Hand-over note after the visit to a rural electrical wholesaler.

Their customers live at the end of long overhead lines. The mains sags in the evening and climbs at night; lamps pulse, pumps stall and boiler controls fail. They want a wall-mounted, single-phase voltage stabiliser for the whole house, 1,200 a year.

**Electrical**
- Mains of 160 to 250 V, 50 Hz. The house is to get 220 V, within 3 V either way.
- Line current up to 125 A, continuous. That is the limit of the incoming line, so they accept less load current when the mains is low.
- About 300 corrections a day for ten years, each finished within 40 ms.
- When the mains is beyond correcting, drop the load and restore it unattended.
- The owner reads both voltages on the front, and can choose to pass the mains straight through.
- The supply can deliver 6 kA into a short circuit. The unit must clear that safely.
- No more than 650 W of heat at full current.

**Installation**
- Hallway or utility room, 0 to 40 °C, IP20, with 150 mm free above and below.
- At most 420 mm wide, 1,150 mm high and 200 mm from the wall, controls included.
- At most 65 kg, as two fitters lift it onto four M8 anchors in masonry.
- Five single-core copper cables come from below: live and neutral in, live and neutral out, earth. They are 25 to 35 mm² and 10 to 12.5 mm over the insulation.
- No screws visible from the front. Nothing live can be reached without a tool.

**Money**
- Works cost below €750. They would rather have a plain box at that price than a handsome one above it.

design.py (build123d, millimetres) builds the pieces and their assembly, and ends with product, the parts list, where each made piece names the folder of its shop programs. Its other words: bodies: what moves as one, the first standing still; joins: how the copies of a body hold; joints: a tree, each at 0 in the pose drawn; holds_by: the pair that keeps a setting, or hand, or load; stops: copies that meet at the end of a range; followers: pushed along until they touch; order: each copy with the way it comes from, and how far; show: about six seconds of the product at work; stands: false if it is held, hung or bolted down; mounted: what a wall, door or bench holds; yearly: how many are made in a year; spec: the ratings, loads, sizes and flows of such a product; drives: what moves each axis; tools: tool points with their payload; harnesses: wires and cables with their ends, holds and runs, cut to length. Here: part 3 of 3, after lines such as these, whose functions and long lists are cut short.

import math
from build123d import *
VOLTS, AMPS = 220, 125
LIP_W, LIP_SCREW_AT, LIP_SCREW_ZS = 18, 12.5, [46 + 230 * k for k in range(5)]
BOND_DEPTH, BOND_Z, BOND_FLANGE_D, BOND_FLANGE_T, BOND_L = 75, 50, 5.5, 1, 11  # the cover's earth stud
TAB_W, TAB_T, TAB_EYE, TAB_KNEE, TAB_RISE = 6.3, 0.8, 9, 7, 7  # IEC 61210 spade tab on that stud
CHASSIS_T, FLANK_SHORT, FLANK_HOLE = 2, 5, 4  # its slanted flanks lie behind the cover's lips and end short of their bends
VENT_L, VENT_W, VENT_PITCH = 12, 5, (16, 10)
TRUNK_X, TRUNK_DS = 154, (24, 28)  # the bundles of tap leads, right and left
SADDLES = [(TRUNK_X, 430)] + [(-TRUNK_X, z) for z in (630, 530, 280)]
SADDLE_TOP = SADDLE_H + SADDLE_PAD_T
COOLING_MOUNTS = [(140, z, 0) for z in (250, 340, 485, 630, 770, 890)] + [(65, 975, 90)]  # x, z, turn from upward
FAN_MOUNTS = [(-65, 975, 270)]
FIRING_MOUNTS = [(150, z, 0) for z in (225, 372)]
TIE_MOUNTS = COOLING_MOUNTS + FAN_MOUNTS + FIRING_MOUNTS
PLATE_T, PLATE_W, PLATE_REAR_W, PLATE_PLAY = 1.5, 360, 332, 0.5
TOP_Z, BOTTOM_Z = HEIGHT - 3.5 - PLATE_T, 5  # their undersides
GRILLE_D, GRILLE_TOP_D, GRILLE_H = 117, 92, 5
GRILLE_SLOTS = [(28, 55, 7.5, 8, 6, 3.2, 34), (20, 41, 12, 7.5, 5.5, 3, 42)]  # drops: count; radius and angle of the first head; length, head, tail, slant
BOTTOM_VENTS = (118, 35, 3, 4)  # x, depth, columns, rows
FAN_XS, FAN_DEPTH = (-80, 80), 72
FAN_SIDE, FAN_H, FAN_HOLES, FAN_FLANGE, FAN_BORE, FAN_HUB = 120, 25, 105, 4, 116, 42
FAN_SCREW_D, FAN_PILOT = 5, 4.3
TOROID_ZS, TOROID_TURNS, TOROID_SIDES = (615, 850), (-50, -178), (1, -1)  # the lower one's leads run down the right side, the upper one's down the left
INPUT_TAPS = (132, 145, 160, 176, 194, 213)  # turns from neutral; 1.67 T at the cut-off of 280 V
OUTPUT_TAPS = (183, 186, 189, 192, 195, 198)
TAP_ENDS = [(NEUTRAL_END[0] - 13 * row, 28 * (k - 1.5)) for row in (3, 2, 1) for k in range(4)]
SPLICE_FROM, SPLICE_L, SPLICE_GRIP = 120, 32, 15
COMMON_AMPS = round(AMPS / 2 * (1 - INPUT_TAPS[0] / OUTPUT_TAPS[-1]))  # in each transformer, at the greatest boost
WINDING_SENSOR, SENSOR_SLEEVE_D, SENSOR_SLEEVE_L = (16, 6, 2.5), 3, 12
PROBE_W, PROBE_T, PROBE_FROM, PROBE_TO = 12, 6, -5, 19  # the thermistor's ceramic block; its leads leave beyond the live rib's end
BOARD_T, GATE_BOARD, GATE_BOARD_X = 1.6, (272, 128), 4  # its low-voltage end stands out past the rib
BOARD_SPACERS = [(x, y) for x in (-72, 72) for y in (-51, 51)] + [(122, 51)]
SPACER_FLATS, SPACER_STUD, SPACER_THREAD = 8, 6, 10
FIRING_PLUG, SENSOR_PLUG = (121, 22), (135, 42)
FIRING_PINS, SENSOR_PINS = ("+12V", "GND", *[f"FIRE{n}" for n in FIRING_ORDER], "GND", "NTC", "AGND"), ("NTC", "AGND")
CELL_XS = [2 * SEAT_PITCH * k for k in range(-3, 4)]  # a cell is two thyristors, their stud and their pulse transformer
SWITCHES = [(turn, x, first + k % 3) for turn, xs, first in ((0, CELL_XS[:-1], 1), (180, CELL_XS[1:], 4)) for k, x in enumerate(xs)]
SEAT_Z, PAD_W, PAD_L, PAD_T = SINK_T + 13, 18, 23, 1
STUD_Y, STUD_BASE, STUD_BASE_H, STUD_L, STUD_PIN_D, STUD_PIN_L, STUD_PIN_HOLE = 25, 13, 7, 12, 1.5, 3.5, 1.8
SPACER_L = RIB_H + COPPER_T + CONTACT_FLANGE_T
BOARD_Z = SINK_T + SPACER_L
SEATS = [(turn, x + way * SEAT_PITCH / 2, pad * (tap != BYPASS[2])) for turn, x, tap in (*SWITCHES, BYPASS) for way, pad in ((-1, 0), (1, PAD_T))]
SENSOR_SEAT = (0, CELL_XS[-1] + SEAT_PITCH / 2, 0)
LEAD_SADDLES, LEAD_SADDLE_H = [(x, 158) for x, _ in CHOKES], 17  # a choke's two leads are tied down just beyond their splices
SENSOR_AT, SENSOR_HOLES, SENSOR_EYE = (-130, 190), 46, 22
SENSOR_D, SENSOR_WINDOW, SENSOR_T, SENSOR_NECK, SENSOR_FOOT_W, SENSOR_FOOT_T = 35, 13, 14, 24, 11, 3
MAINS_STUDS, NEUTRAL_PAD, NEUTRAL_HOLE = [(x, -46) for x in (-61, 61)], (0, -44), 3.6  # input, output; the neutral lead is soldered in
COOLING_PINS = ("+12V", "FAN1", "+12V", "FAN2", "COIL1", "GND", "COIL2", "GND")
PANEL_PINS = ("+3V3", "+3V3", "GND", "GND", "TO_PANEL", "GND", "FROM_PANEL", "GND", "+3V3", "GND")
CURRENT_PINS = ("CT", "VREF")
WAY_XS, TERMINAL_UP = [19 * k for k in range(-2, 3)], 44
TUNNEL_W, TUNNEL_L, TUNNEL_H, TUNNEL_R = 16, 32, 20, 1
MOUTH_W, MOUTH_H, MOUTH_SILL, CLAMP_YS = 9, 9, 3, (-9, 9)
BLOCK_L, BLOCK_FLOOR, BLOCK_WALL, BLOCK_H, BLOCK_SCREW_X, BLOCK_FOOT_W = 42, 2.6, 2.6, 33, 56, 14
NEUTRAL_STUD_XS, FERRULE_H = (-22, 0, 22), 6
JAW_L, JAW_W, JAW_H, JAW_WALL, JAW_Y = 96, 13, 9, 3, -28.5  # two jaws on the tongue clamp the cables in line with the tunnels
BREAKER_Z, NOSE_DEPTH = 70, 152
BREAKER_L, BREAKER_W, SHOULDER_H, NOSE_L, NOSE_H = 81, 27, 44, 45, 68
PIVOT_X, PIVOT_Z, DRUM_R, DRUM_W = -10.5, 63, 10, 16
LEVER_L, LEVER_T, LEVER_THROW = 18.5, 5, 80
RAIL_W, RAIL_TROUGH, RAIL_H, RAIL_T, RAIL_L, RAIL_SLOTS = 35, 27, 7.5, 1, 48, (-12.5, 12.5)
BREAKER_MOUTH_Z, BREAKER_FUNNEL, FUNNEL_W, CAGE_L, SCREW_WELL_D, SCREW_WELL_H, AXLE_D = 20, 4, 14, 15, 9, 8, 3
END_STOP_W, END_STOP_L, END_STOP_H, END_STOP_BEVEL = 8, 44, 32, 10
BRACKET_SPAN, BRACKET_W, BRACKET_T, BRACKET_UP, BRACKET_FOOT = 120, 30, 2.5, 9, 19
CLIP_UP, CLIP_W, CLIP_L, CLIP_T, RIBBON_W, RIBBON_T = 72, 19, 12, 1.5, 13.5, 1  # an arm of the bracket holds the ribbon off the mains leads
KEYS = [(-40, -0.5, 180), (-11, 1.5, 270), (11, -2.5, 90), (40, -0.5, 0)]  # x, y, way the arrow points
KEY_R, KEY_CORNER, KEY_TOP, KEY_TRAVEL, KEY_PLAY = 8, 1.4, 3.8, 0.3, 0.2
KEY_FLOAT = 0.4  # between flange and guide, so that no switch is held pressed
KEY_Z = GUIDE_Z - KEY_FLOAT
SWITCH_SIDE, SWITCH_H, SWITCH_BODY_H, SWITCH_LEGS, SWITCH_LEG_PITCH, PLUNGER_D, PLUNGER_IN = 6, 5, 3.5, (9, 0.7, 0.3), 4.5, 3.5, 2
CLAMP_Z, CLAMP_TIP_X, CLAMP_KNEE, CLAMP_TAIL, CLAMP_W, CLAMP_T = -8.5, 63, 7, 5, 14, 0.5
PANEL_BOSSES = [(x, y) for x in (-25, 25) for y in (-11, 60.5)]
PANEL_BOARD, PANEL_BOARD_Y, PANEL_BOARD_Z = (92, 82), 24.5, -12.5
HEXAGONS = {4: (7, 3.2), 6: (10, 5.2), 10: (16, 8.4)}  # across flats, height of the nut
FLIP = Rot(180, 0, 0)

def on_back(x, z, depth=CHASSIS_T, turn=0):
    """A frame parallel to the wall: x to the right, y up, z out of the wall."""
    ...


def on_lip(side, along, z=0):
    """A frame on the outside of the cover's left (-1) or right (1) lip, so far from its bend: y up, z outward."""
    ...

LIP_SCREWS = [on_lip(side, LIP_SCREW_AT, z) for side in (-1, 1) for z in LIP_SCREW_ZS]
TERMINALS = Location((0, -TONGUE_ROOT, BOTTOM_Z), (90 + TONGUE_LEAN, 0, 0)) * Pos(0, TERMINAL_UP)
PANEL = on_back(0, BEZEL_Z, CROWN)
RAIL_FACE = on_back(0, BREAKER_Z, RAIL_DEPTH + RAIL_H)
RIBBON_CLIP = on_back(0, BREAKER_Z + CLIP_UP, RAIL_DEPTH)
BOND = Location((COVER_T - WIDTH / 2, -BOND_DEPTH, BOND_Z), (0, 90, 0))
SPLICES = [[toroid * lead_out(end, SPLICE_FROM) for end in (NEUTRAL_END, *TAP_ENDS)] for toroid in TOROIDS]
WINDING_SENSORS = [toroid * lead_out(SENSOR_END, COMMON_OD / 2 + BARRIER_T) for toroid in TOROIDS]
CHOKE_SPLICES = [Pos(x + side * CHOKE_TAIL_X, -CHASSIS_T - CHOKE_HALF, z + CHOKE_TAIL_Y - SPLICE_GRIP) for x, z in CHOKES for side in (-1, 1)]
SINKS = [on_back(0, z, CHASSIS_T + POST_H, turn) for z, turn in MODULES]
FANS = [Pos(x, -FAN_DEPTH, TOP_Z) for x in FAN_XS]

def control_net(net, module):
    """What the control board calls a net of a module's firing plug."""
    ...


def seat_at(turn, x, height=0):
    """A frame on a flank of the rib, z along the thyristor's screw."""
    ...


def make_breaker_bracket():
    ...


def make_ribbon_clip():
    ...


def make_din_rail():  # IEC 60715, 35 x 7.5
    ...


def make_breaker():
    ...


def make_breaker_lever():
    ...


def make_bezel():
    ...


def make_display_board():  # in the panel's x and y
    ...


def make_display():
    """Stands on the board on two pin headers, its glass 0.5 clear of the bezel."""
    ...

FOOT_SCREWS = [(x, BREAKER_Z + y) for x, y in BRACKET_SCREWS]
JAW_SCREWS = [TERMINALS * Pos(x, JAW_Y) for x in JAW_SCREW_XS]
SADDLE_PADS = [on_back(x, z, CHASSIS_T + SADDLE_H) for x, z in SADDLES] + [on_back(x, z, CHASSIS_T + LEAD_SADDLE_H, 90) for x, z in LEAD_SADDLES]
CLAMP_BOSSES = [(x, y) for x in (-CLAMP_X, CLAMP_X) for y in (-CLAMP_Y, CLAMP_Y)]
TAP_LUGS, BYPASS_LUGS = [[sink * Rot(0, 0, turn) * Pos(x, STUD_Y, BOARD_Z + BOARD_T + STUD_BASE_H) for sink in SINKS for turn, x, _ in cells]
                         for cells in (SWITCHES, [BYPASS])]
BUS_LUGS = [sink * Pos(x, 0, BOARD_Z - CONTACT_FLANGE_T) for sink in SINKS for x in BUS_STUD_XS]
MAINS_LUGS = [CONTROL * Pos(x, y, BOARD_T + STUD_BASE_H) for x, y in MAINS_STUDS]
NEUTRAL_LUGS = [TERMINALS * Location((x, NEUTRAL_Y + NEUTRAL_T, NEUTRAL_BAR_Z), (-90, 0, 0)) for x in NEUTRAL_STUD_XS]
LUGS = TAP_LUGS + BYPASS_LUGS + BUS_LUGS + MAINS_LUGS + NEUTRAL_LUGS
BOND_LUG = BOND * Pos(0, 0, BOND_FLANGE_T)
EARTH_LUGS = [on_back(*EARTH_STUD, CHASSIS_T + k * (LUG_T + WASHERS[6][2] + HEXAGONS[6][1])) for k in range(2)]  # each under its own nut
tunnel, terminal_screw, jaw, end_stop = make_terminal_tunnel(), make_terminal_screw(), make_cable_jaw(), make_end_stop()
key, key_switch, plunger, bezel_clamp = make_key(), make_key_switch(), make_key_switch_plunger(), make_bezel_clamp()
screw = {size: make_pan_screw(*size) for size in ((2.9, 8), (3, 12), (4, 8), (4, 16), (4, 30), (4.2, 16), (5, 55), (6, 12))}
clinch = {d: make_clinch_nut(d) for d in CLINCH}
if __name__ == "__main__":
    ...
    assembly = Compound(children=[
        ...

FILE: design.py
        *[place * Pos(0, 0, 2 * JAW_H) * screw[4, 30] for place in JAW_SCREWS],  # Jaw screw
        on_back(0, BREAKER_Z) * make_breaker_bracket(),  # Breaker bracket-1
        *[on_back(x, z, 0) * FLIP * clinch[4] for x, z in FOOT_SCREWS],  # Bracket nut
        *[on_back(x, z, CHASSIS_T + BRACKET_T) * screw[4, 8] for x, z in FOOT_SCREWS],  # Bracket screw
        RIBBON_CLIP * make_ribbon_clip(),  # Ribbon clip-1
        RAIL_FACE * make_din_rail(),  # DIN rail-1
        *[RAIL_FACE * Pos(0, y, -RAIL_H - BRACKET_T) * FLIP * clinch[4] for y in RAIL_SLOTS],  # Rail nut
        *[RAIL_FACE * Pos(0, y, RAIL_T - RAIL_H) * screw[4, 8] for y in RAIL_SLOTS],  # Rail screw
        RAIL_FACE * make_breaker(),  # Breaker-1
        RAIL_FACE * Location((PIVOT_X, 0, PIVOT_Z), (0, LEVER_THROW / 2, 0)) * make_breaker_lever(),  # Breaker lever-1
        *[RAIL_FACE * Pos(0, side * (BREAKER_W + END_STOP_W) / 2) * end_stop for side in (-1, 1)],  # End stop
        # Control panel
        PANEL * make_bezel(),  # Bezel-1
        *[PANEL * Location((x, y, CLAMP_Z), (0, 0, 0 if x > 0 else 180)) * bezel_clamp for x, y in CLAMP_BOSSES],  # Bezel clamp
        *[PANEL * Pos(x, y, CLAMP_Z - CLAMP_T) * FLIP * screw[2.9, 8] for x, y in CLAMP_BOSSES],  # Bezel screw
        *[PANEL * Location((x, y, KEY_Z), (0, 0, turn)) * key for x, y, turn in KEYS],  # Key
        PANEL * Pos(0, 0, PANEL_BOARD_Z - BOARD_T) * make_display_board(),  # Display board-1
        PANEL * Pos(0, 0, PANEL_BOARD_Z) * make_display(),  # Display-1
        *[PANEL * Pos(x, y, PANEL_BOARD_Z) * key_switch for x, y, _ in KEYS],  # Key switch
        *[PANEL * Pos(x, y, PANEL_BOARD_Z) * plunger for x, y, _ in KEYS],  # Key switch plunger
        *[PANEL * Pos(x, y, PANEL_BOARD_Z - BOARD_T) * FLIP * screw[2.9, 8] for x, y in PANEL_BOSSES],  # Display board screw
    ])


# ---------------------------------------------------------------- The product

FRONT, REAR, ABOVE, BELOW, LEFT, RIGHT = (0, -1, 0), (0, 1, 0), (0, 0, 1), (0, 0, -1), (-1, 0, 0), (1, 0, 0)
KEY_NAMES = ("left key", "down key", "up key", "right key")
PLUNGER_NAMES = [name.replace("key", "switch") for name in KEY_NAMES]
FAN_NAMES = ("left fan", "right fan")


def point(place, x=0, y=0, z=0):
    """A point of a frame, in the product's coordinates."""
    return [round(v, 3) for v in (place * Pos(x, y, z)).position]


def way(place, x=0, y=0, z=0):
    """A direction of a frame, in the product's coordinates."""
    return [round(v, 6) for v in (place * Pos(x, y, z)).position - place.position]


def copies(name, count, batch=1):
    """The names of count copies; batch 2 gives the next count of them."""
    return [f"{name}-{(batch - 1) * count + k + 1}" for k in range(count)]


def put(names, side, travel=30):
    return {"put": [names] if isinstance(names, str) else names, "from": side, "travel": travel}


def made(folder, material, finish):
    return {"folder": folder, "material": material, "finish": finish}


def unit(name, material, finish, grams, *threads):
    return {"bought": name, "material": material, "finish": finish, "grams": grams, **({"threads": threads} if threads else {})}


def thread(male, d, pitch, z0, z1):
    return {"male": male, "d": d, "pitch": pitch, "from": [0, 0, z0], "to": [0, 0, z1]}


def studded(copper, studs, side=REAR):
    """A copper piece with its studs pressed in."""
    return {"group": f"studded {copper}", "steps": [{"put": [copper]}, put(studs, side)]}


def lip_steps(name, out):
    """The fasteners of both lips, from outside (1) or inside (-1)."""
    return [put(copies(name, len(LIP_SCREW_ZS), n), way(on_lip(side, 0), z=out), 15) for n, side in enumerate((-1, 1), 1)]


def transformer_steps(n):
    """The leads are crimped on at the bench. The bush keeps the disc from closing a turn through the core, should the cover touch it."""
    rear_ring, front_ring = copies("Core ring", 2, n)
    rear_cushion, front_cushion = copies("Cushion", 2, n)
    splices = zip([f"Neutral splice-{n}", *copies("Tap splice", len(TAP_ENDS), n)], SPLICES[n - 1])
    wound = [{"put": [f"{layer}-{n}"], "in_place": "wound"} for layer in ("Core tape", "Common winding", "Barrier tape", "Tap winding", "Winding wrap")]
    return [
        {"group": f"toroid {n}", "steps": [
            {"put": [f"Core-{n}"]}, put(rear_ring, REAR), put(front_ring, FRONT), *wound[:3],
            put(f"Neutral sleeve-{n}", way(SPLICES[n - 1][0], z=1), 40), put(f"Winding sensor-{n}", way(WINDING_SENSORS[n - 1], z=1)), *wound[3:],
            *[put(name, way(place, z=1)) for name, place in splices]]},
        put(f"Centre bolt-{n}", REAR, 150), put([f"Seat nut-{n}", f"Tray-{n}"], FRONT, 170),
        put(copies("Tray washer", 4, n), FRONT, 160), put(copies("Tray screw", 4, n), FRONT, 170),
        *[put(name, FRONT, 170) for name in (rear_cushion, f"@toroid {n}")],
        *[put(name, FRONT, 50) for name in (front_cushion, f"Clamp disc-{n}", f"Centre bush-{n}", f"Centre washer-{n}", f"Centre nut-{n}")],
    ]


def module_steps(n):
    """The board is soldered off the sink, with its thyristors in a jig, and then only screwed on. It comes off with them for a repair."""
    def on_flanks(name, seats=SEATS):
        return [put([copy for copy, seat in zip(copies(name, len(seats), n), seats) if seat[0] == turn], way(SINKS[n - 1] * Rot(0, 0, turn), y=1), 70)
                for turn in (0, 180)]

    return [
        {"group": f"switch board {n}", "steps": [
            {"put": [f"Gate board-{n}"]}, put([*copies("Tap stud", len(SWITCHES), n), f"Bypass stud-{n}"], FRONT),
            put(copies("Contact bush", len(CELL_XS), n), REAR), put(copies("Thyristor", len(SEATS), n), REAR)]},
        studded(f"Bus bar-{n}", STUDS_IN[f"Bus bar-{n}"]),
        {"group": f"module {n}", "steps": [
            {"put": [f"Heat sink-{n}"]}, *on_flanks("Insulating pad", [seat for seat in SEATS if seat[2]]),
            *[put(f"{name}-{n}", way(SINKS[n - 1], y=1), 70) for name in ("Sink sensor", "Sink sensor screw")],
            put(copies("Board spacer", len(BOARD_SPACERS), n), FRONT, 60), put(f"@studded Bus bar-{n}", FRONT), put(f"@switch board {n}", FRONT, 45),
            *on_flanks("Thyristor washer"), *on_flanks("Thyristor screw"), put(copies("Bus washer", len(CELL_XS), n), FRONT),
            put(copies("Bus screw", len(CELL_XS), n) + copies("Gate board screw", len(BOARD_SPACERS), n), FRONT, 40)]},
        put(f"@module {n}", FRONT, 160), put(copies("Sink screw", 4, n), FRONT, 130),
    ]


def choke_steps(n):
    rear_cheek, front_cheek = copies("Choke cheek", 2, n)
    return [
        {"group": f"choke {n}", "steps": [
            {"put": [f"Choke core-{n}"]}, {"put": [f"Choke winding-{n}"], "in_place": "wound"}, put(copies("Choke splice", 2, n), ABOVE)]},
        *[put(name, FRONT, 170) for name in (rear_cheek, f"@choke {n}", front_cheek, f"Choke washer-{n}", f"Choke screw-{n}")],
    ]


SADDLE_NAMES = copies("Tie saddle", len(SADDLES)) + copies("Lead saddle", len(LEAD_SADDLES))
SOLDERED_IN = {
    **{f"Gate board-{n}": [*copies("Thyristor", len(SEATS), n), *copies("Tap stud", len(SWITCHES), n), f"Bypass stud-{n}", *copies("Contact bush", len(CELL_XS), n)]
       for n in (1, 2)},
    "Control board-1": copies("Mains stud", len(MAINS_STUDS)),
    "Display board-1": ["Display-1", *copies("Key switch", len(KEYS))],
}
STUDS_IN = {
    **{f"Bus bar-{n}": copies("Bus stud", 2, n) for n in (1, 2)},
    "Neutral link-1": copies("Neutral stud", len(NEUTRAL_LUGS)),
}
PRESSED_IN = {
    "Chassis-1": [*copies("Tray nut", 8), *copies("Choke nut", 2), *copies("Bracket nut", 4), *copies("Sensor nut", 2), *copies("Standoff", 4), "Earth stud-1"],
    "Bottom plate-1": copies("Hatch nut", 4) + copies("Block nut", 2) + copies("Jaw nut", len(JAW_SCREWS)),
    "Cover-1": copies("Cover nut", len(LIP_SCREWS)),
    "Breaker bracket-1": copies("Rail nut", 2),
    **STUDS_IN,
}


# ---------------------------------------------------------------- Wiring

LOOM_FROM_RIB, FORK_RISE, LEAD_SPACING, LEAD_BEND = 75, 40, 7, 17
CONDUCTING = (f"in{INPUT_TAPS[-1]}", f"out{OUTPUT_TAPS[0]}")  # one tap of each group carries current at a time; all have the same lead
FREE_LENGTHS = {  # by harness, and by the end or hold that a run leads to
    "Taps 1": {"coil176": 65, "at430": 40, "coil194": 122, "coil213": 103, "coil183": 89, "coil186": 86, "coil189": 146, "coil192": 130,
               "coil195": 121, "coil198": 119, "coil0": 157, "at380": 50, "at230": 150, "in176": 132, "in194": 175, "in213": 217, "out192": 195,
               "out195": 153, "out198": 111, "out183": 97, "out186": 139, "out189": 181, "neutral": 246},
    "Tap lead 132": {"b": 203},
    "Tap lead 145": {"b": 158},
    "Tap lead 160": {"b": 116},
    "Taps 2": {"coil132": 176, "at630": 40, "coil145": 163, "coil160": 156, "coil176": 154, "coil194": 149, "coil213": 133, "coil183": 123,
               "coil186": 121, "coil189": 130, "coil192": 112, "coil195": 98, "coil198": 95, "coil0": 95, "at530": 100, "at380": 150, "in132": 112,
               "in145": 154, "in160": 197, "at280": 100, "in176": 182, "in194": 140, "in213": 98, "out192": 147, "out195": 190, "out198": 232,
               "at230": 52, "out183": 218, "out186": 176, "out189": 133, "neutral": 247},
    "Cooling": {"mount1": 150, "mount2": 91, "mount3": 146, "mount4": 146, "mount5": 141, "mount6": 121, "fan2": 130, "coil1": 148, "coil2": 135,
                "mount7": 128, "fan1": 60},
    "Fan lead 1": {"mount1": 90, "plug": 52},
    "Fan lead 2": {"plug": 70},
    "Firing 1": {"mount1": 135, "mount2": 148, "module": 150},
    "Firing 2": {"module": 150},
    "Sink sensing 1": {"board": 75},
    "Sink sensing 2": {"board": 75},
    "Current sensing": {"control": 75},
    "Panel ribbon": {"clip": 85, "panel": 290},
    "Supply": {"b": 199},
    "Breaker to choke": {"saddle": 16, "b": 237, "board": 155},
    "Input bus": {"saddle": 16, "b": 272},
    "Output bus": {"saddle": 16, "b": 126},
    "Load": {"saddle": 16, "b": 283, "board": 155},
    "Control neutral": {"b": 101},
    "Bypass forward": {"b": 114},
    "Bypass reverse": {"b": 114},
    "Earth": {"b": 116},
    "Cover bond": {"b": 347},
}


def lug(stud, place, out):
    return {"on": stud, "by": "ring M6", "at": point(place), "out": out, "row": way(place, z=1)}


def behind_lug(place):
    """The corner round which a lead turns into a lug that points along y."""
    return point(place, y=30, z=3)


def ferrule(on, place, at, out):
    return {"on": on, "by": "ferrule", "at": point(place, *at), "out": way(place, *out)}


def terminal_end(n):
    return ferrule(f"Terminal tunnel-{n}", TERMINALS, (WAY_XS[n - 1], TUNNEL_L / 2, BLOCK_FLOOR + MOUTH_SILL + FERRULE_H / 2), (0, 1, 0))


def breaker_end(side):
    return ferrule("Breaker-1", RAIL_FACE, (side * (BREAKER_L / 2 - BREAKER_FUNNEL), 0, BREAKER_MOUTH_Z), (side, 0, 0))


def spliced(splice, place):
    """The lead is crimped into the splice's outer barrel before its coil is fitted."""
    return {"on": splice, "by": "lead", "at": point(place, z=SPLICE_L), "out": way(place, z=1)}


def power_leads(name, after, ends, holds, runs, wires):
    """Heavy leads, dressed by hand. Each run is named after its last end or hold."""
    lengths = FREE_LENGTHS.get(name, {})
    return {"name": name, "after": after, "ends": ends, "holds": holds, "wires": wires,
            "runs": [{"via": [first, lengths.get(rest[-1], 0), *rest], "dressed": True} for first, *rest in runs]}


def single_lead(name, after, first, points, last, net, kind, amps=0):
    return power_leads(name, after, {"a": first, "b": last}, {}, [["a", *points, "b"]], [[net, "a.1", "b.1", kind, amps]])


def choke_lead(name, after, k, points, last, net, mains_stud=None):
    """From the kth choke splice over its saddle. A thinner lead may share the barrel and go to the varistor's stud on the control board."""
    start = spliced(f"Choke splice-{k}", CHOKE_SPLICES[k - 1])
    (x, y, _), (_, z) = start["at"], LEAD_SADDLES[(k - 1) // 2]
    holds = {"saddle": {"tie": f"Saddle pad-{len(SADDLES) + (k + 1) // 2}", "at": [x, y, z], "along": ABOVE}}
    ends, runs, wires = {"a": start, "b": last}, [["a", "saddle"], ["saddle", *points, "b"]], [[net, "a.1", "b.1", MAIN, AMPS]]
    if mains_stud:
        side, place = math.copysign(1, x), MAINS_LUGS[mains_stud - 1]
        ends["board"] = lug(f"Mains stud-{mains_stud}", place, [side, 0, 0])
        runs.append(["saddle", [x, y, z + 28], [x + side * 8, -56, z + 28], [x, -50, 122], [side * 88, *point(place, z=3)[1:]], "board"])
        wires.append([net, "a.1", "board.1", "4 mm2 silicone brown", 0.2])
    return power_leads(name, after, ends, holds, runs, wires)

def tap_harnesses(n):
    """The leads of one transformer: down its side in a bundle, then across to its own cell of each tap, and to neutral.
    Those that reach their studs from above the bundle's start go there singly."""
    side, radius, after = TOROID_SIDES[n - 1], TRUNK_DS[n - 1] / 2, "Control board screw-1"
    depth = CHASSIS_T + SADDLE_TOP + radius
    x, top = side * TRUNK_X, max(z for saddle_x, z in SADDLES if saddle_x * side > 0) + FORK_RISE
    ends, holds, looms, wires, runs, singles = {}, {f"at{top}": {"at": [x, -depth, top], "along": BELOW}}, {}, [], [], []

    def gathered(end, splice, place):
        ends[end] = spliced(splice, place)
        runs.append([f"at{top}", [x, -depth, top + LEAD_BEND], point(place, z=SPLICE_L + LEAD_BEND), end])

    for k, (turns, splice, place) in enumerate(zip(INPUT_TAPS + OUTPUT_TAPS, copies("Tap splice", len(TAP_ENDS), n), SPLICES[n - 1][1:])):
        module, tap = divmod(k, len(INPUT_TAPS))
        stud = max((module * len(SWITCHES) + i for i, cell in enumerate(SWITCHES) if cell[2] == tap + 1), key=lambda i: side * TAP_LUGS[i].position.X)
        end, last = f"{('in', 'out')[module]}{turns}", lug(f"Tap stud-{stud + 1}", TAP_LUGS[stud], way(TAP_LUGS[stud], y=1))
        z, amps = point(TAP_LUGS[stud], y=LOOM_FROM_RIB - STUD_Y)[2], AMPS / 2 if end in CONDUCTING else 0
        if z > top:
            corner = point(place, z=SPLICE_L + LEAD_BEND)
            points = [corner, [corner[0] - LEAD_SPACING, corner[1], z - 3], [last["at"][0], last["at"][1] - 3, z]]
            singles.append(single_lead(f"Tap lead {turns}", after, spliced(splice, place), points, last, f"TAP{turns}", TAP_LEAD, amps))
            continue
        gathered(f"coil{turns}", splice, place)
        ends[end] = last
        looms.setdefault(z, []).append(end)
        wires.append([f"TAP{turns}", f"coil{turns}.1", f"{end}.1", TAP_LEAD, amps])
    for z in sorted(looms, reverse=True):
        fork = f"at{z + FORK_RISE:.0f}"
        holds[fork] = {"at": [x, -depth, z + FORK_RISE], "along": BELOW}
        for end in looms[z]:
            at, out = ends[end]["at"], ends[end]["out"][2]
            nearer = sum(side * ends[other]["at"][0] > side * at[0] and ends[other]["out"][2] == out for other in looms[z])
            y, lane = -depth - nearer * LEAD_SPACING, z - out * LEAD_SPACING
            across = [[x - side * 40, y, lane], [at[0] + side * 28, y, lane]] if nearer else []
            runs.append([fork, [x, -depth, lane], *across, [at[0], at[1] - 3, lane], end])
    neutral = 3 if side > 0 else 1
    gathered("coil0", f"Neutral splice-{n}", SPLICES[n - 1][0])
    ends["neutral"] = lug(f"Neutral stud-{neutral}", NEUTRAL_LUGS[neutral - 1], way(TERMINALS, z=-1))
    wires.append(["N", "coil0.1", "neutral.1", "4 mm2 silicone blue", COMMON_AMPS])
    runs.append([fork, [x, -depth, 165], [side * 70, -52, 130], [side * 42, -47, 114], behind_lug(NEUTRAL_LUGS[neutral - 1]), "neutral"])
    for k, (saddle_x, z) in enumerate(SADDLES, 1):  # each tie goes round bundle, pad and saddle
        if saddle_x == x:
            leads = 1 + sum(len(loom) for height, loom in looms.items() if height < z)
            holds[f"at{z}"] = {"tie": f"Saddle pad-{k}", "at": point(on_back(x, z), z=SADDLE_TOP + radius * math.sqrt(leads / len(wires))), "along": BELOW}
    trunk = sorted(holds, reverse=True)
    return [power_leads(f"Taps {n}", after, ends, holds, [*zip(trunk, trunk[1:]), *runs], wires), *singles]


def plug(board, ref, **words):
    return {"board": board, "ref": ref, **words}


def ties(mounts):
    return {f"mount{k}": {"tie": f"Tie mount-{TIE_MOUNTS.index((x, z, turn)) + 1}", "at": [x, -CHASSIS_T - 8, z], "along": way(on_back(x, z, turn=turn), y=1)}
            for k, (x, z, turn) in enumerate(mounts, 1)}


def loom(name, ends, runs, holds=None, cover="sleeve", after="Control board screw-1", **conductors):
    """A light harness. Each run is named after its last end or hold."""
    lengths = FREE_LENGTHS.get(name, {})
    return {"name": name, "after": after, "ends": ends, "holds": holds or {}, **conductors,
            "runs": [{"via": [first, lengths.get(rest[-1], 0), *rest], **({"cover": cover} if cover else {})} for first, *rest in runs]}


FAN_PLUGS = [([-5, -10, 972], RIGHT, LEFT), ([146, -27, 905], BELOW, ABOVE)]  # place, way of the harness, way of the fan's lead


def fan_lead(n):
    """A fan's own wires end in a plug, so that it is changed without opening the harness."""
    at, _, out = FAN_PLUGS[n - 1]
    corner = point(FANS[n - 1], math.copysign(FAN_SIDE / 2, FAN_XS[n - 1]), FAN_SIDE / 2 - 15, 2 - FAN_H)
    ends = {"fan": {"on": f"Fan frame-{n}", "by": "lead", "at": corner, "out": BELOW}, "plug": {"by": "JST SM 2", "at": at, "out": out, "mates": f"Cooling.fan{n}"}}
    holds = ties(FAN_MOUNTS) if n == 1 else {}
    stations = ["fan", *holds, "plug"]
    wires = [[net, f"fan.{pin}", f"plug.{pin}", f"AWG26 {colour}", 0.55] for pin, net, colour in ((1, "+12V", "red"), (2, f"FAN{n}", "black"))]
    return loom(f"Fan lead {n}", ends, list(zip(stations, stations[1:])), holds, wires=wires)


def cooling_harness():
    """Both fans and the windings' thermistors, up the right side of the back from one plug on the control board."""
    served = {
        **{f"fan{n}": {"by": "JST SM 2", "at": at, "out": out, "mates": f"Fan lead {n}.plug"} for n, (at, out, _) in enumerate(FAN_PLUGS, 1)},
        **{f"coil{n}": {"on": f"Winding sensor-{n}", "by": "lead", "at": point(place, z=SENSOR_SLEEVE_L), "out": way(place, z=1)} for n, place in enumerate(WINDING_SENSORS, 1)},
    }
    holds = ties(COOLING_MOUNTS)
    trunk = [*holds, "fan1"]
    runs = [("control", [74, -46, 190], [94, -28, 198], [118, -14, 202], [138, -11, 222], "mount1"), *zip(trunk, trunk[1:]), ("mount5", "fan2"),
            ("mount5", [132, -18, 730], [85, -40, 726], "coil1"), ("mount5", [130, -18, 742], [85, -40, 738], "coil2")]
    wires = [[COOLING_PINS[2 * k + pin - 1], f"control.{2 * k + pin}", f"{end}.{pin}", *((f"AWG26 {colour}", 0.55) if "fan" in end else (f"AWG26 PTFE {colour}", 0.001))]
             for k, end in enumerate(served) for pin, colour in ((1, "red" if "fan" in end else "yellow"), (2, "black"))]
    return loom("Cooling", {"control": plug("Control board-1", "J4"), **served}, runs, holds, wires=wires)


def firing_harness(n, runs, holds=None):
    """Pin to pin from the control board to a gate board."""
    kinds = {"+12V": ("AWG26 red", 0.12), "GND": ("AWG26 black", 0.06), "AGND": ("AWG26 black", 0.001), "NTC": ("AWG26 yellow", 0.001)}
    wires = [[net if control_net(net, n) == net else f"{control_net(net, n)}>{net}", f"control.{pin}", f"module.{pin}", *kinds.get(net, ("AWG26 grey", 0.001))]
             for pin, net in enumerate(FIRING_PINS, 1)]
    keyed = "pin to pin, so either way round; each lead reaches only its own module"
    ends = {"control": plug("Control board-1", f"J{n + 1}", keyed=keyed), "module": plug(f"Gate board-{n}", "J1", keyed=keyed)}
    return loom(f"Firing {n}", ends, runs, holds, wires=wires)


def sink_harness(n):
    """A sink's thermistor, round the end of the gate board to its plug."""
    sink, (x, y) = SINKS[n - 1], SENSOR_PLUG
    ends = {"sensor": {"on": f"Sink sensor-{n}", "by": "lead", "at": point(sink * seat_at(*SENSOR_SEAT), PROBE_TO, 0, PROBE_T / 2), "out": way(sink, x=1)},
            "board": plug(f"Gate board-{n}", "J2")}
    run = ("sensor", point(sink, x + 10, 20, SEAT_Z + 4), point(sink, x + 9, y - 14, BOARD_Z), point(sink, x + 6, y - 8, BOARD_Z + 18), "board")
    wires = [[net, f"sensor.{pin}", f"board.{pin}", "AWG26 PTFE yellow", 0.001] for pin, net in enumerate(SENSOR_PINS, 1)]
    return loom(f"Sink sensing {n}", ends, [run], wires=wires)


def current_harness():
    ends = {"sensor": {"on": "Current transformer-1", "by": "lead", "at": point(on_back(*SENSOR_AT), SENSOR_NECK / 2, 0, 8.5), "out": RIGHT, "row": ABOVE},
            "control": plug("Control board-1", "J5")}
    wires = [[net, f"sensor.{pin}", f"control.{pin}", f"AWG24 {colour}", AMPS / 2000] for pin, (net, colour) in enumerate(zip(CURRENT_PINS, ("white", "black")), 1)]
    return loom("Current sensing", ends, [("sensor", [-93, -20, 194], [-73, -35, 196], "control")], cover="twisted", wires=wires)


def panel_harness():
    """Beyond its clip the ribbon lies in three folds, so that it is plugged while the cover stands 200 off, clear of the end plates."""
    ends = {"control": plug("Control board-1", "J6", exit=BELOW), "panel": plug("Display board-1", "J1", exit=BELOW)}
    holds = {"clip": {"by": "Ribbon clip-1", "at": point(RIBBON_CLIP, z=CLIP_T + RIBBON_T / 2), "along": BELOW, "row": RIGHT}}
    folds = [[0, -depth, z] for depth, z in ((79, 112), (86, 102), (93, 112), (93, 165), (101, 175), (109, 165), (109, 112), (117, 102), (125, 112))]
    runs = [("control", [0, -42, 170], [0, -70, 168], "clip"), ("clip", *folds, "panel")]
    cores = [[net, str(pin), str(pin), "grey", 0.03] for pin, net in enumerate(PANEL_PINS, 1)]
    return loom("Panel ribbon", ends, runs, holds, cover=None, after="Bracket screw-1", cables=[{"kind": "ribbon 10-way", "from": "control", "to": "panel", "cores": cores}])


MAIN, BYPASS_LEAD, TAP_LEAD = "25 mm2 silicone brown", "16 mm2 silicone brown", "10 mm2 silicone white"  # 180 C wire, good for 132, 100 and 75 A in a housing

# Mains, 220 V 125 A: L in, breaker, input choke, current transformer, input bus; then in two like paths, one for each transformer:
#   one of six thyristor pairs, the winding, one of six thyristor pairs; then output bus, output choke, L out.
#   The bypass thyristors join the two buses. Neutral runs through its link, and to the start of each common winding.
#   The controller stops all gates if the two voltages don't stand in the ratio of the fired taps, as when a thyristor has failed short.
# Earth: PE terminal to the chassis stud, and on to the cover's tab, which is plugged with the ribbon. Serrated washers bond the hatch.
# Surges and control mains, 220 V 0.2 A: short 4 mm2 leads from the terminal side of each choke, and Control neutral, reach the varistors and filter
#   capacitors on the control board. Behind these, two fuses feed the voltage transformers; the input's also feeds the 12 V supply.
# 12 V 1.8 A, isolated: both fans, 0.55 A each, from their switches by Cooling and Fan lead 1 and 2; both gate boards, 0.12 A each, with seven firing lines,
#   by Firing 1 and Firing 2.
# 3.3 V 0.15 A, from 12 V: the controller; display, keys and their controller by Panel ribbon.
# Sensors, to the controller's analogue inputs: the windings' thermistors by Cooling; each sink's thermistor by Sink sensing and Firing;
#   the current transformer by Current sensing.
HARNESSES = [
    *tap_harnesses(1),
    *tap_harnesses(2),
    cooling_harness(),
    fan_lead(1),
    fan_lead(2),
    firing_harness(1, [("control", [88, -38, 180], [98, -14, 188], [125, -9, 191], [150, -10, 202], "mount1"), ("mount1", "mount2"),
                       ("mount2", [147, -35, 391], [142, -85, 394], [133, -108, 415], "module")], ties(FIRING_MOUNTS)),
    firing_harness(2, [("control", [-80, -50, 178], [-88, -80, 192], [-102, -102, 206], [-119, -110, 232], "module")]),
    sink_harness(1),
    sink_harness(2),
    current_harness(),
    panel_harness(),
    single_lead("Supply", "Control board screw-1", terminal_end(5), [[38, -61, 75], [38, -61, 125], [85, -104, 125], [85, -104, BREAKER_Z]],
                {**breaker_end(1), "after": "Bracket screw-1"}, "L_IN", MAIN, AMPS),
    choke_lead("Breaker to choke", "Control board screw-1", 2, [[-106, -25.5, 192], [-106, -75, 192], [-95, -104, BREAKER_Z]],
               {**breaker_end(-1), "after": "Bracket screw-1"}, "L_SWITCHED", 1),
    choke_lead("Input bus", "Control board screw-1", 1, [[-130, -24, 205], [-136, -24, 240], [-136, -27, 315], [-158, -84, 368]],
               {**lug("Bus stud-1", BUS_LUGS[0], BELOW), "fitted_in_place": True}, "BUS_IN"),  # the lug is crimped on after the current transformer
    choke_lead("Output bus", "Control board screw-1", 4, [[130, -25.5, 180], [158, -84, 225]], lug("Bus stud-3", BUS_LUGS[2], BELOW), "BUS_OUT"),
    choke_lead("Load", "Control board screw-1", 3, [[106, -25.5, 190], [80, -64, 190], [50, -62, 150], [-38, -60, 150], [-38, -60, 90]], terminal_end(1), "L_OUT", 2),
    single_lead("Control neutral", "Control board screw-1", plug("Control board-1", "J1"), [[0, -43, 119], [-21, -43, 106], [-21, -17, 105], behind_lug(NEUTRAL_LUGS[1])],
                lug("Neutral stud-2", NEUTRAL_LUGS[1], way(TERMINALS, z=-1)), "N", "4 mm2 silicone blue", 0.2),
    single_lead("Bypass forward", "Control board screw-1", lug("Bypass stud-1", BYPASS_LUGS[0], [0.6, 0, -0.8]), [[141, -90, 345]], lug("Bus stud-4", BUS_LUGS[3], ABOVE), "BUS_OUT", BYPASS_LEAD, 88),
    single_lead("Bypass reverse", "Control board screw-1", lug("Bypass stud-2", BYPASS_LUGS[1], [-0.6, 0, 0.8]), [[-141, -90, 335]], lug("Bus stud-2", BUS_LUGS[1], BELOW), "BUS_IN", BYPASS_LEAD, 88),
    single_lead("Earth", "Control board screw-1", terminal_end(3), [[0, -76, 95], [13, -7, 98]], lug("Earth stud-1", EARTH_LUGS[0], RIGHT), "PE", "16 mm2 silicone green-yellow"),
    single_lead("Cover bond", "Earth nut-1", lug("Earth stud-1", EARTH_LUGS[1], LEFT),
                [[-72, -14, 100], [-78, -62, 106], [-118, -66, 95], [-120, -80, 30], [-128, -110, 40], [-135, -108, 125], [-140, -BOND_DEPTH, 115]],
                {"on": "Bond tab-1", "by": "spade 6.3", "at": point(BOND_LUG, -TAB_KNEE - TAB_RISE, 0, TAB_RISE + TAB_T / 2), "out": way(BOND * Rot(0, -45, 0), z=1)},
                "PE", "4 mm2 silicone green-yellow"),
]

DARK, FAN = "#737377 paint", "axial fan 120 x 25 with brushless motor, 12 V 6.6 W, 3400 rpm, ball bearings"
BREAKER, KEY_SWITCH = "miniature circuit breaker, 1 pole, 230 V 125 A, curve B, 10 kA, 27 wide", "tactile switch 6 x 6 x 5, 1.6 N, 12 V 50 mA"

product = {
    "name": "Wall-mounted thyristor voltage stabiliser, 125 A",
    "yearly": 1200,
    "pieces": {
        "Chassis": made("chassis", "steel DC01", DARK),
        "Cover": made("cover", "steel DC01", "#f1f2f9 paint"),
        "Top plate": made("top_plate", "steel DC01", DARK),
        "Bottom plate": made("bottom_plate", "steel DC01", DARK),
        "Terminal hatch": made("terminal_hatch", "steel DC01", DARK),
        "Gusset": made("gusset", "steel DC01", DARK),
        "Tie saddle": made("tie_saddle", "mild steel S235", DARK),
        "Lead saddle": made("lead_saddle", "mild steel S235", DARK),
        "Tray": made("tray", "PA6-GF30 V0", "#5f6662 plastic"),
        "Core": made("core", "grain-oriented electrical steel", "steel"),
        "Core ring": made("core_ring", "pressboard", "#a9825a plastic"),
        "Core tape": made("core_tape", "insulation winding", "#d8b23c plastic"),
        "Common winding": made("common_winding", "aluminium winding", "#5a2014 plastic"),
        "Barrier tape": made("barrier_tape", "insulation winding", "#d8b23c plastic"),
        "Tap winding": made("tap_winding", "aluminium winding", "#5a2014 plastic"),
        "Winding wrap": made("winding_wrap", "insulation winding", "#c9a262 plastic"),
        "Clamp seat": made("clamp_seat", "steel DC01", DARK),
        "Cushion": made("cushion", "silicone", "black rubber"),
        "Clamp disc": made("clamp_disc", "steel DC01", "zinc steel"),
        "Heat sink": made("heat_sink", "aluminium A356", "aluminium"),
        "Sink post": made("sink_post", "PA6-GF30 V0", "#e4e4de plastic"),
        "Bus bar": made("bus_bar", "copper ETP", "tin"),
        "Gate board": made("gate_board", "FR4", "#1f6b32 plastic"),
        "Control board": made("control_board", "FR4", "#1f6b32 plastic"),
        "Display board": made("display_board", "FR4", "#1f6b32 plastic"),
        "Choke winding": made("choke_winding", "copper winding", "#e6e6e2 plastic"),
        "Choke cheek": made("choke_cheek", "PA6-GF30 V0", "#5f6662 plastic"),
        "Terminal body": made("terminal_body", "PA6 V0", "#d2d2cc plastic"),
        "Terminal tunnel": made("terminal_tunnel", "brass C360", "nickel"),
        "Cable jaw": made("cable_jaw", "PA6-GF30 V0", "#5f6662 plastic"),
        "Neutral link": made("neutral_link", "copper ETP", "tin"),
        "Breaker bracket": made("breaker_bracket", "galvanised steel DX51D", "zinc steel"),
        "Bezel": made("bezel", "ABS V0", "#bcc1c1 plastic"),
        "Key": made("key", "ABS V0", "#bcc1c1 plastic"),
        "Bezel clamp": made("bezel_clamp", "spring steel", "blackened steel"),
        "Fan frame": unit(FAN, "PBT-GF30", "black plastic", 135),
        "Fan rotor": unit(FAN, "PBT-GF30", "black plastic", 55),
        "Breaker": unit(BREAKER, "PA6", "#e8e6e8 plastic", 200),
        "Breaker lever": unit(BREAKER, "PA6", "#858585 plastic", 5),
        "DIN rail": unit("DIN rail 35 x 7.5, slotted, cut to 48", "steel", "zinc steel", 16),
        "End stop": unit("end stop clip for DIN rail 35, 8 wide", "PA6", "grey plastic", 9),
        "Thyristor": unit("thyristor TO-247, 1200 V 100 A", "epoxy", "black plastic", 6),
        "Insulating pad": unit("aluminium nitride pad for TO-247, 18 x 23 x 1", "ceramic AlN", "#d9d6cc plastic", 1.3),
        **{name: unit("PCB stud terminal M6, 13 x 13, eight solder pins, 125 A", "brass C360", "tin", 13, thread(True, 6, 1, 0, STUD_L))
           for name in ("Tap stud", "Bypass stud", "Mains stud")},
        "Contact bush": unit("solder-in PCB contact bush for an M4 screw, 8 x 3 with a flange of 11, 100 A", "brass C360", "tin", 1.3),
        "Board spacer": unit("hexagon spacer M4 x 35, male and female, nylon", "PA6", "white plastic", 2,
                             thread(True, 4, 0.7, 0, -SPACER_STUD), thread(False, 4, 0.7, SPACER_L, SPACER_L - SPACER_THREAD)),
        "Sink sensor": unit("NTC thermistor 10k in a ceramic block 24 x 12 x 6, reinforced insulation 4 kV, sleeved leads", "ceramic alumina", "white plastic", 6),
        "Winding sensor": unit("NTC thermistor 10k for windings, 16 x 6 x 2.5, reinforced insulation 4 kV, sleeved leads", "epoxy", "black plastic", 0.6),
        "Tap splice": unit("insulated bimetal butt splice, aluminium 50 to 70 mm2, bore 11, to copper 10 mm2", "aluminium 1350", "#e8dfb4 plastic", 13),
        "Neutral splice": unit("insulated bimetal butt splice, aluminium 10 to 16 mm2 to copper 4 mm2", "aluminium 1350", "#e8dfb4 plastic", 4),
        "Choke splice": unit("insulated copper butt splice, 25 to 35 mm2", "copper ETP", "black plastic", 12),
        "Neutral sleeve": unit("varnished glass sleeving, bore 3.8, 4 kV, class F, cut to 20", "glass fabric", "#e8dfb4 plastic", 0.3),
        "Centre bush": unit("insulating flange bush for M10, 13 x 6 with a flange of 30, class F", "G10 laminate", "#c8c79a plastic", 3),
        "Centre nut": unit("all-metal lock nut DIN 980 M10", "steel", "zinc steel", 10, thread(False, 10, 1.5, 0, HEXAGONS[10][1])),
        "Choke core": unit("iron powder ring core 57 x 35.5 x 25, coated", "powder core iron", "#6fcf7a paint", 265),
        "Current transformer": unit("current transformer 150 A, 2000:1, window 13", "PBT-GF30", "black plastic", 45),
        "Display": unit("graphic LCD module 128 x 64 with backlight, 3.3 V 0.2 W", "glass", "#c9cbe6 plastic", 40),
        "Key switch": unit(KEY_SWITCH, "PA6", "black plastic", 0.2),
        "Key switch plunger": unit(KEY_SWITCH, "PA6", "black plastic", 0.05),
        "Saddle pad": unit("self-adhesive rubber strip 12 x 2, cut to 36", "rubber EPDM", "black rubber", 1),
        "Tie mount": unit("self-adhesive cable tie mount 19 x 19", "PA6", "white plastic", 1),
        "Ribbon clip": unit("self-adhesive flat cable clip for 10 ways", "PA6", "white plastic", 0.6),
        "Fan screw": unit("countersunk self-tapping fan screw 5 x 12", "steel", "#66666a paint", 1.6, thread(True, FAN_SCREW_D, -1.6, -1, -12)),
        "Bond stud": unit("weld stud ISO 13918 PT M4 x 10", "mild steel S235", "copper", 1.2, thread(True, 4, 0.7, BOND_FLANGE_T, BOND_L)),
        "Bond tab": unit("spade tab 6.3 x 0.8 with an eye for M4, bent 45 degrees", "brass C260", "tin", 0.9),
        **{name: unit("conical spring washer DIN 6796 M4", "spring steel", "zinc steel", 0.4) for name in ("Bus washer", "Bond washer")},
        **{name: unit("conical spring washer DIN 6796 M6", "spring steel", "zinc steel", 1.4) for name in ("Lug washer", "Earth washer", "Tray washer")},
        "Choke washer": unit("conical spring washer DIN 6796 M5", "spring steel", "zinc steel", 0.7),
        "Centre washer": unit("disc spring washer 28 x 10.2 x 1, 2 high, 1.3 kN when flat", "spring steel", "zinc steel", 4.2),
        "Hatch washer": unit("serrated lock washer DIN 6798 A M4", "spring steel", "zinc steel", 0.1),
        **{name: {"bought": standard} for standard, names in {
            "ISO10642 M3x6": ["Cover screw"],
            "ISO7045 M3x12": ["Thyristor screw", "Sink sensor screw"],
            "ISO7380 M4x8": ["Hatch screw"],
            "ISO7045 M4x8": ["Gate board screw", "Control board screw", "Sensor screw", "Block screw", "Bracket screw", "Rail screw"],
            "ISO7045 M4x16": ["Bus screw"],
            "ISO7045 M4x30": ["Jaw screw"],
            "ISO7045 M5x55": ["Choke screw"],
            "ISO7045 M6x12": ["Tray screw"],
            "ISO4017 M10x120": ["Centre bolt"],
            "ISO4026 M8x16": ["Terminal screw"],
            "TAPPING 2.9x8": ["Bezel screw", "Display board screw"],
            "TAPPING 4.2x16": ["Post screw", "Sink screw"],
            "ISO4032 M4": ["Bond nut"],
            "ISO4032 M6": ["Lug nut", "Earth nut"],
            "ISO4032 M10": ["Seat nut"],
            "DIN137 M3": ["Thyristor washer"],
            "CLINCH M3": ["Cover nut"],
            "CLINCH M4": ["Hatch nut", "Sensor nut", "Block nut", "Jaw nut", "Bracket nut", "Rail nut"],
            "CLINCH M5": ["Choke nut"],
            "CLINCH M6": ["Tray nut"],
            "STANDOFF M4x12": ["Standoff"],
            "STUD M6x15": ["Bus stud", "Neutral stud"],
            "STUD M6x25": ["Earth stud"],
        }.items() for name in names},
    },
    "bodies": {
        "case": ["Chassis-1"],
        "breaker lever": ["Breaker lever-1"],
        **{name: [f"Fan rotor-{n}"] for n, name in enumerate(FAN_NAMES, 1)},
        **{name: [f"Key-{n}"] for n, name in enumerate(KEY_NAMES, 1)},
        **{name: [f"Key switch plunger-{n}"] for n, name in enumerate(PLUNGER_NAMES, 1)},
    },
    "joins": [
        *[[name, "Chassis-1", "weld"] for name in ("Top plate-1", "Bottom plate-1", *copies("Clamp seat", 2), *SADDLE_NAMES)],  # spot welds
        *[[name, plate, "weld"] for name in copies("Gusset", 2) for plate in ("Chassis-1", "Bottom plate-1")],  # stitch welds
        ["Bond stud-1", "Cover-1", "weld"],  # stud weld
        *[[name, host, "press"] for host, names in PRESSED_IN.items() for name in names],
        *[[name, "Chassis-1", "glue"] for name in copies("Tie mount", len(TIE_MOUNTS))],
        ["Ribbon clip-1", "Breaker bracket-1", "glue"],
        *[[f"Saddle pad-{n}", name, "glue"] for n, name in enumerate(SADDLE_NAMES, 1)],
        *[[f"{outer}-{n}", f"{inner}-{n}", "glue"] for n in (1, 2) for outer, inner in (  # impregnating varnish
            ("Core tape", "Core"), ("Common winding", "Core tape"), ("Barrier tape", "Common winding"), ("Tap winding", "Barrier tape"),
            ("Winding wrap", "Tap winding"), ("Winding sensor", "Barrier tape"), ("Neutral sleeve", "Common winding"), ("Choke winding", "Choke core"))],
        *[[splice, f"Tap winding-{n}", "crimp"] for n in (1, 2) for splice in copies("Tap splice", len(TAP_ENDS), n)],
        *[[splice, f"Common winding-{n}", "crimp"] for n in (1, 2) for splice in (f"Neutral splice-{n}", copies("Tap splice", len(TAP_ENDS), n)[0])],
        *[[splice, f"Choke winding-{n}", "crimp"] for n in (1, 2) for splice in copies("Choke splice", 2, n)],
        *[[ring, f"Core-{n}", "glue"] for n in (1, 2) for ring in copies("Core ring", 2, n)],
        *[[name, board, "solder"] for board, names in SOLDERED_IN.items() for name in names],
        *[[name, "DIN rail-1", "clamp"] for name in copies("End stop", 2)],
    ],
    "joints": [
        {"name": "breaker lever", "type": "hinge", "on": "case", "moves": "breaker lever", "at": point(RAIL_FACE, PIVOT_X, 0, PIVOT_Z),
         "axis": ABOVE, "range": [-LEVER_THROW, 0], "holds_by": ["Breaker lever-1", "Breaker-1"]},
        *[{"name": name, "type": "hinge", "on": "case", "moves": name, "at": point(place, z=-FAN_H / 2), "axis": ABOVE} for name, place in zip(FAN_NAMES, FANS)],
        *[{"name": name, "type": "slide", "on": "case", "moves": name, "at": point(PANEL, x, y), "axis": REAR, "range": [-KEY_FLOAT, KEY_TRAVEL]}
          for name, (x, y, _) in zip(KEY_NAMES, KEYS)],
        *[{"name": name, "type": "slide", "on": "case", "moves": name, "at": point(PANEL, x, y, PANEL_BOARD_Z + SWITCH_BODY_H), "axis": REAR, "range": [0, KEY_TRAVEL]}
          for name, (x, y, _) in zip(PLUNGER_NAMES, KEYS)],
    ],
    "followers": [{"joint": name, "between": [f"Key switch plunger-{n}", f"Key-{n}"], "toward": -1} for n, name in enumerate(PLUNGER_NAMES, 1)],
    "stops": [
        *[{"joint": "breaker lever", "at": at, "between": ["Breaker lever-1", "Breaker-1"]} for at in (-LEVER_THROW, 0)],
        *[{"joint": name, "at": -KEY_FLOAT, "between": [f"Key-{n}", "Bezel-1"]} for n, name in enumerate(KEY_NAMES, 1)],
        *[{"joint": name, "at": KEY_TRAVEL, "between": [f"Key switch plunger-{n}", f"Key switch-{n}"]} for n, name in enumerate(PLUNGER_NAMES, 1)],
    ],
    "drives": [{"joint": name, "by": [f"Fan frame-{n}", f"Fan rotor-{n}"], "rated": 0.009, "peak": 0.018, "speed": 20400, "brake": False}
               for n, name in enumerate(FAN_NAMES, 1)],
    "tools": [],  # it carries neither work nor tool
    "harnesses": HARNESSES,
    "order": [
        # The welded chassis and what is pressed into it
        {"group": "bottom", "steps": [
            {"put": ["Bottom plate-1"]}, put(copies("Hatch nut", 4), ABOVE, 10),
            put(copies("Block nut", 2) + copies("Jaw nut", len(JAW_SCREWS)), way(TERMINALS, z=-1), 10)]},
        {"put": ["Chassis-1"]}, put("@bottom", BELOW, 70), put("Top plate-1", ABOVE),
        put(copies("Gusset", 2) + copies("Clamp seat", 2) + SADDLE_NAMES, FRONT, 160),
        put(PRESSED_IN["Chassis-1"], REAR, 40),
        put(copies("Tie mount", len(TIE_MOUNTS)) + copies("Saddle pad", len(SADDLE_PADS)), FRONT, 160),
        # Fans, posts and terminals
        *[put([f"Fan frame-{n}", f"Fan rotor-{n}"], FRONT, 160) for n in (1, 2)], put(copies("Fan screw", 8), ABOVE),
        put(copies("Sink post", 8), FRONT, 160), put(copies("Post screw", 8), REAR),
        studded("Neutral link-1", STUDS_IN["Neutral link-1"], way(TERMINALS, y=-1)),
        {"group": "terminal block", "steps": [
            {"put": ["Terminal body-1"]}, put(copies("Terminal tunnel", len(WAY_XS)), way(TERMINALS, y=1), 45),
            put("@studded Neutral link-1", way(TERMINALS, y=1)), put(copies("Terminal screw", 2 * len(WAY_XS)), way(TERMINALS, z=1))]},
        {"put": ["@terminal block"], "path": [way(TERMINALS, y=50), [0, -130, 0]]}, put(copies("Block screw", 2), way(TERMINALS, z=1), 100),
        *[put(names, way(TERMINALS, z=1), 50) for names in (*copies("Cable jaw", 2), copies("Jaw screw", len(JAW_SCREWS)))],
        *transformer_steps(1), *transformer_steps(2), *module_steps(1), *module_steps(2), *choke_steps(1), *choke_steps(2),
        # Control and breaker
        {"group": "control", "steps": [{"put": ["Control board-1"]}, put(SOLDERED_IN["Control board-1"], FRONT)]},
        put("Current transformer-1", FRONT, 160), put("@control", FRONT, 160), put(copies("Sensor screw", 2) + copies("Control board screw", 4), FRONT, 160),
        *[put(f"Earth {name}-{n}", FRONT, 160) for n in (1, 2) for name in ("washer", "nut")],
        *[put(copies(name, len(LUGS))[-len(NEUTRAL_LUGS):], way(TERMINALS, y=1), 20) for name in ("Lug washer", "Lug nut")],
        {"group": "breaker", "steps": [
            {"put": ["Breaker bracket-1"]}, put(copies("Rail nut", 2), REAR, 80), put(["DIN rail-1", "Ribbon clip-1"], FRONT), put(copies("Rail screw", 2), FRONT),
            put(["Breaker-1", "Breaker lever-1"], ABOVE, 50), put("End stop-1", BELOW), put("End stop-2", ABOVE)]},
        put("@breaker", FRONT, 160), put(copies("Bracket screw", 4), FRONT, 170),
        *[put(copies(name, len(LUGS) - len(NEUTRAL_LUGS)), FRONT, 90) for name in ("Lug washer", "Lug nut")],
        # The cover with its panel
        {"group": "display", "steps": [
            {"put": ["Display board-1"]}, *[put([f"Key switch-{n}", f"Key switch plunger-{n}"], FRONT) for n in range(1, len(KEYS) + 1)], put("Display-1", FRONT)]},
        {"group": "cover", "steps": [
            {"put": ["Cover-1"]}, put("Bond stud-1", RIGHT), *lip_steps("Cover nut", -1), put("Bezel-1", FRONT),
            put(copies("Bezel clamp", 4), REAR, 130), put(copies("Bezel screw", 4), REAR, 130), put(copies("Key", len(KEYS)), REAR, 140),
            put("@display", REAR, 140), put(copies("Display board screw", 4), REAR, 130), *[put(f"Bond {name}-1", RIGHT) for name in ("tab", "washer", "nut")]]},
        put("@cover", FRONT, 140), *lip_steps("Cover screw", 1),
        put("Terminal hatch-1", BELOW), put(copies("Hatch washer", 4), BELOW), put(copies("Hatch screw", 4), BELOW),
    ],
    "show": [
        {"move": {"breaker lever": -LEVER_THROW}, "seconds": 0.7},
        {"move": {"breaker lever": 0}, "seconds": 0.7},
        *[{"move": {name: travel}, "seconds": 0.2} for name in KEY_NAMES for travel in (KEY_TRAVEL, 0)],
        {"move": {name: 2160 for name in FAN_NAMES}, "seconds": 3, "steady": True},
    ],
    "stands": False,
    "mounted": ["Chassis-1"],
    "spec": {
        "size": [365, 170, 1015], "grams": 57000,
        "volts": VOLTS, "amps": AMPS, "hz": 50, "bil_kv": 4, "cooling": "AF",
        "ka": 10,  # what the breaker and the control fuses clear; the thyristors don't outlast such a fault
        "watts_lost": 560,  # at 150 V and 125 A: thyristors 215, transformers 260, the rest 85
        "ip": 20,  # on its wall, which covers the keyholes
        "flows": [{"of": "air", "in": [side * BOTTOM_VENTS[0], -BOTTOM_VENTS[1] - VENT_PITCH[1] / 2, BOTTOM_Z + PLATE_T / 2],
                   "out": point(place * Rot(0, 0, GRILLE_SLOTS[1][2]), GRILLE_SLOTS[1][1], 0, GRILLE_H + PLATE_T / 2)} for side, place in zip((-1, 1), FANS)],
        "swap": {"pull": ABOVE, "grip": "Bottom plate-1", "release": "keyholes", "live": False, "tools": True},
        "mates": [["DIN rail-1", "DIN rail"], ["Breaker-1", "DIN foot"], ["Earth stud-1", "stud M6"], ["Bus stud-1", "stud M6"], ["Tap stud-1", "stud M6"]],
    },
}
